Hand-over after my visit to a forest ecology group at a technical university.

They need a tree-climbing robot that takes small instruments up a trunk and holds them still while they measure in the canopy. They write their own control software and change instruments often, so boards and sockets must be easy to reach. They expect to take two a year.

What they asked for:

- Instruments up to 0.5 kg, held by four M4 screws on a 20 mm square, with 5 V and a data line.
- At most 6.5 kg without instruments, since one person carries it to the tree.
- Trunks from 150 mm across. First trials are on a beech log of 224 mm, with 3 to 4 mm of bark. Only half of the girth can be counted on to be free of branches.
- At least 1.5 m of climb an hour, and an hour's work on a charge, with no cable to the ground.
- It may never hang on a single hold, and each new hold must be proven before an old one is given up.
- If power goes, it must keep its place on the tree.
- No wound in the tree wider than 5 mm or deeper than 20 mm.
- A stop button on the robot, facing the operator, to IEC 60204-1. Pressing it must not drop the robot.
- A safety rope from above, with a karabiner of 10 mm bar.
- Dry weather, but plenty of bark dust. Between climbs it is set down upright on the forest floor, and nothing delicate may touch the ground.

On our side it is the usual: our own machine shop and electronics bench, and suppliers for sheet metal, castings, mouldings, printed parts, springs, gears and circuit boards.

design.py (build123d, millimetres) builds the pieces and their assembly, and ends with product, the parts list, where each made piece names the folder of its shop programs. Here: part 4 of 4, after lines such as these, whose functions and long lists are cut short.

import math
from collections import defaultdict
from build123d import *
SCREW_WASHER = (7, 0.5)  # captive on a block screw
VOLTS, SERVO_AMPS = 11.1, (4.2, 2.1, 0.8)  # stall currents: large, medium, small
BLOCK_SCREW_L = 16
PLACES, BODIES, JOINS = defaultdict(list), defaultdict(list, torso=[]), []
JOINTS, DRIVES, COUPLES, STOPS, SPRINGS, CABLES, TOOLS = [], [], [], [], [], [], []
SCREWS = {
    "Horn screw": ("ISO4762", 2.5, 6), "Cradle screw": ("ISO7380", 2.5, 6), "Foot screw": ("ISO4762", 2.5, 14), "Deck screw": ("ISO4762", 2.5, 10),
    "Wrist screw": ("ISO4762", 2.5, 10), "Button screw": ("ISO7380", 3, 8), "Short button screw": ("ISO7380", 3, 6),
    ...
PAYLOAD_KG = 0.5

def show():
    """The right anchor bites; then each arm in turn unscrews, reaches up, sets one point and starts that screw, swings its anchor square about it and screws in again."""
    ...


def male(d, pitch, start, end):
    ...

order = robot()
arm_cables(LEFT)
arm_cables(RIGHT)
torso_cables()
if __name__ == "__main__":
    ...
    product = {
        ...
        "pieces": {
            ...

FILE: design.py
            "Lock nut": {"bought": "ISO10511 M3"},
            "Block screw": {"bought": f"socket cap screw M3 x {BLOCK_SCREW_L} with captive washer", "finish": "stainless steel", "material": "stainless steel 304", "grams": 1.4,
                            "threads": male(3, 0.5, 0, SCREW_WASHER[1] - BLOCK_SCREW_L)},
            **{name: {"bought": f"{standard} M{d}x{length}", "finish": "stainless steel"} for name, (standard, d, length) in SCREWS.items()},
            "Trunk": {"bought": "test trunk, beech log with bark, 224 x 900", "finish": "#7f7659 paint", "material": "beech", "prop": True},
        },
        "bodies": BODIES,
        "joins": JOINS,
        "tolerances": {"together": [["Anchor housing", "Anchor cover"]]},  # the dowel holes; each cover stays with its housing
        "joints": JOINTS,
        "stops": STOPS,
        "couples": COUPLES,
        "springs": SPRINGS,
        "drives": DRIVES,
        "tools": TOOLS,
        # Rails
        #   BAT        11.1 V from the 3S 6 Ah pack (30C), 6 mm2 leads, 40 A main fuse; its XT60 plug switches the robot off, and takes the charger with the pack in place
        #   SHOULDERS  11.1 V behind relay K1 (30 A), 18.4 A at stall
        #   ARMS       11.1 V behind relay K2 (30 A), 24.2 A at stall; the servos' current limits keep both rails together under 30 A
        #   5 V        3 A from the step-down converter, behind a 3 A fuse on BAT: computer and payload; it stays on at a stop
        #   3.3 V      0.3 A from a regulator on 5 V: controller, RS-485 transceiver, inertial sensor; each anchor board has its own
        # Drives: every servo holds its own driver and absolute encoder; there are no holding brakes or fans. Each lead has its own fuse
        #   J1, J2 of each arm   4.2 A   5 A fuse on SHOULDERS   RS-485   a 4 mm lead each, 0.5 mm2, from the shoulder ports, forked to two 3 A plugs
        #   J3, J4 of each arm   4.2 A   5 A fuse on ARMS        RS-485   chain B, 4.5 mm, a 0.5 mm2 core each and a 1 mm2 return, from the forearm ports, forked likewise
        #   J5 of each arm       2.1 A   3 A fuse on ARMS        RS-485   3 mm lead, 0.25 mm2, in sleeve C from the anchor ports
        #   each anchor board    1.6 A   2 A fuse on ARMS (the torso's on SHOULDERS)   3 mm supply, 0.25 mm2, and teal RS-485 pair
        #   each screw servo     0.8 A   resettable 1.1 A fuse on its anchor board, which turns RS-485 into its one-wire TTL bus   three 1.2 mm wires
        # Inputs
        #   six load cells       two 1.2 mm pairs each, to the 24-bit converter on their anchor board; they tell first contact, the push on each point and the pull of each seated screw
        #   two roll encoders    1.4 mm lead to their anchor board
        #   inertial sensor      I2C, 2 mm lead to the inertial port
        #   computer             5 V and serial line, orange leads to the computer port; 1.2 mm coaxial lead to the antenna
        # Plugs: on an anchor board, what carries 11.1 V is JST PH (bus 4 poles, servos 3) and the 3.3 V sensors are JST ZH (load cells 4, encoder 3), so that no lead fits a socket of another kind
        # The RS-485 pair has a TVS array at each group of sockets, on both boards
        # Stop: the button's closed contact (white lead) feeds the coils of all three relays, and the controller's transistors lie in series with them;
        #   either one drops both servo rails, at once while the torso is seated. The logic runs on, and seated screws keep their hold.
        #   The joints have no brakes, so that the rails must not drop while the torso hangs on the arms. For that time the controller arms a hold-over on the main board:
        #   a stop then has it let the torso down under power until the arms hang straight, and a timer that it can't renew cuts the coils after 6 to 12 s (IEC 60204-1, category 1).
        #   The relays ride through a reset of the controller, while each servo holds its place by itself; no lift begins on a pack under 10.5 V.
        #   If the pack is lost altogether during a lift, the torso does fall, a step at most: the safety rope in the eye is kept taut for that.
        #   Dropped, K3 drains the rails through 0.22 ohm; on a start it first charges them through 2.2 ohm.
        "cables": CABLES,
        "order": order,
        "show": show(),
        "stands": False,
        "mounted": ["Trunk-1"],  # the log stands fast; the robot hangs on it by the screws of its seated anchors
        "carries": [{"on": ["Payload plate-1"], "newtons": round(9.81 * PAYLOAD_KG)}],
        "spec": {"grams": 5000, "volts": VOLTS},
    }
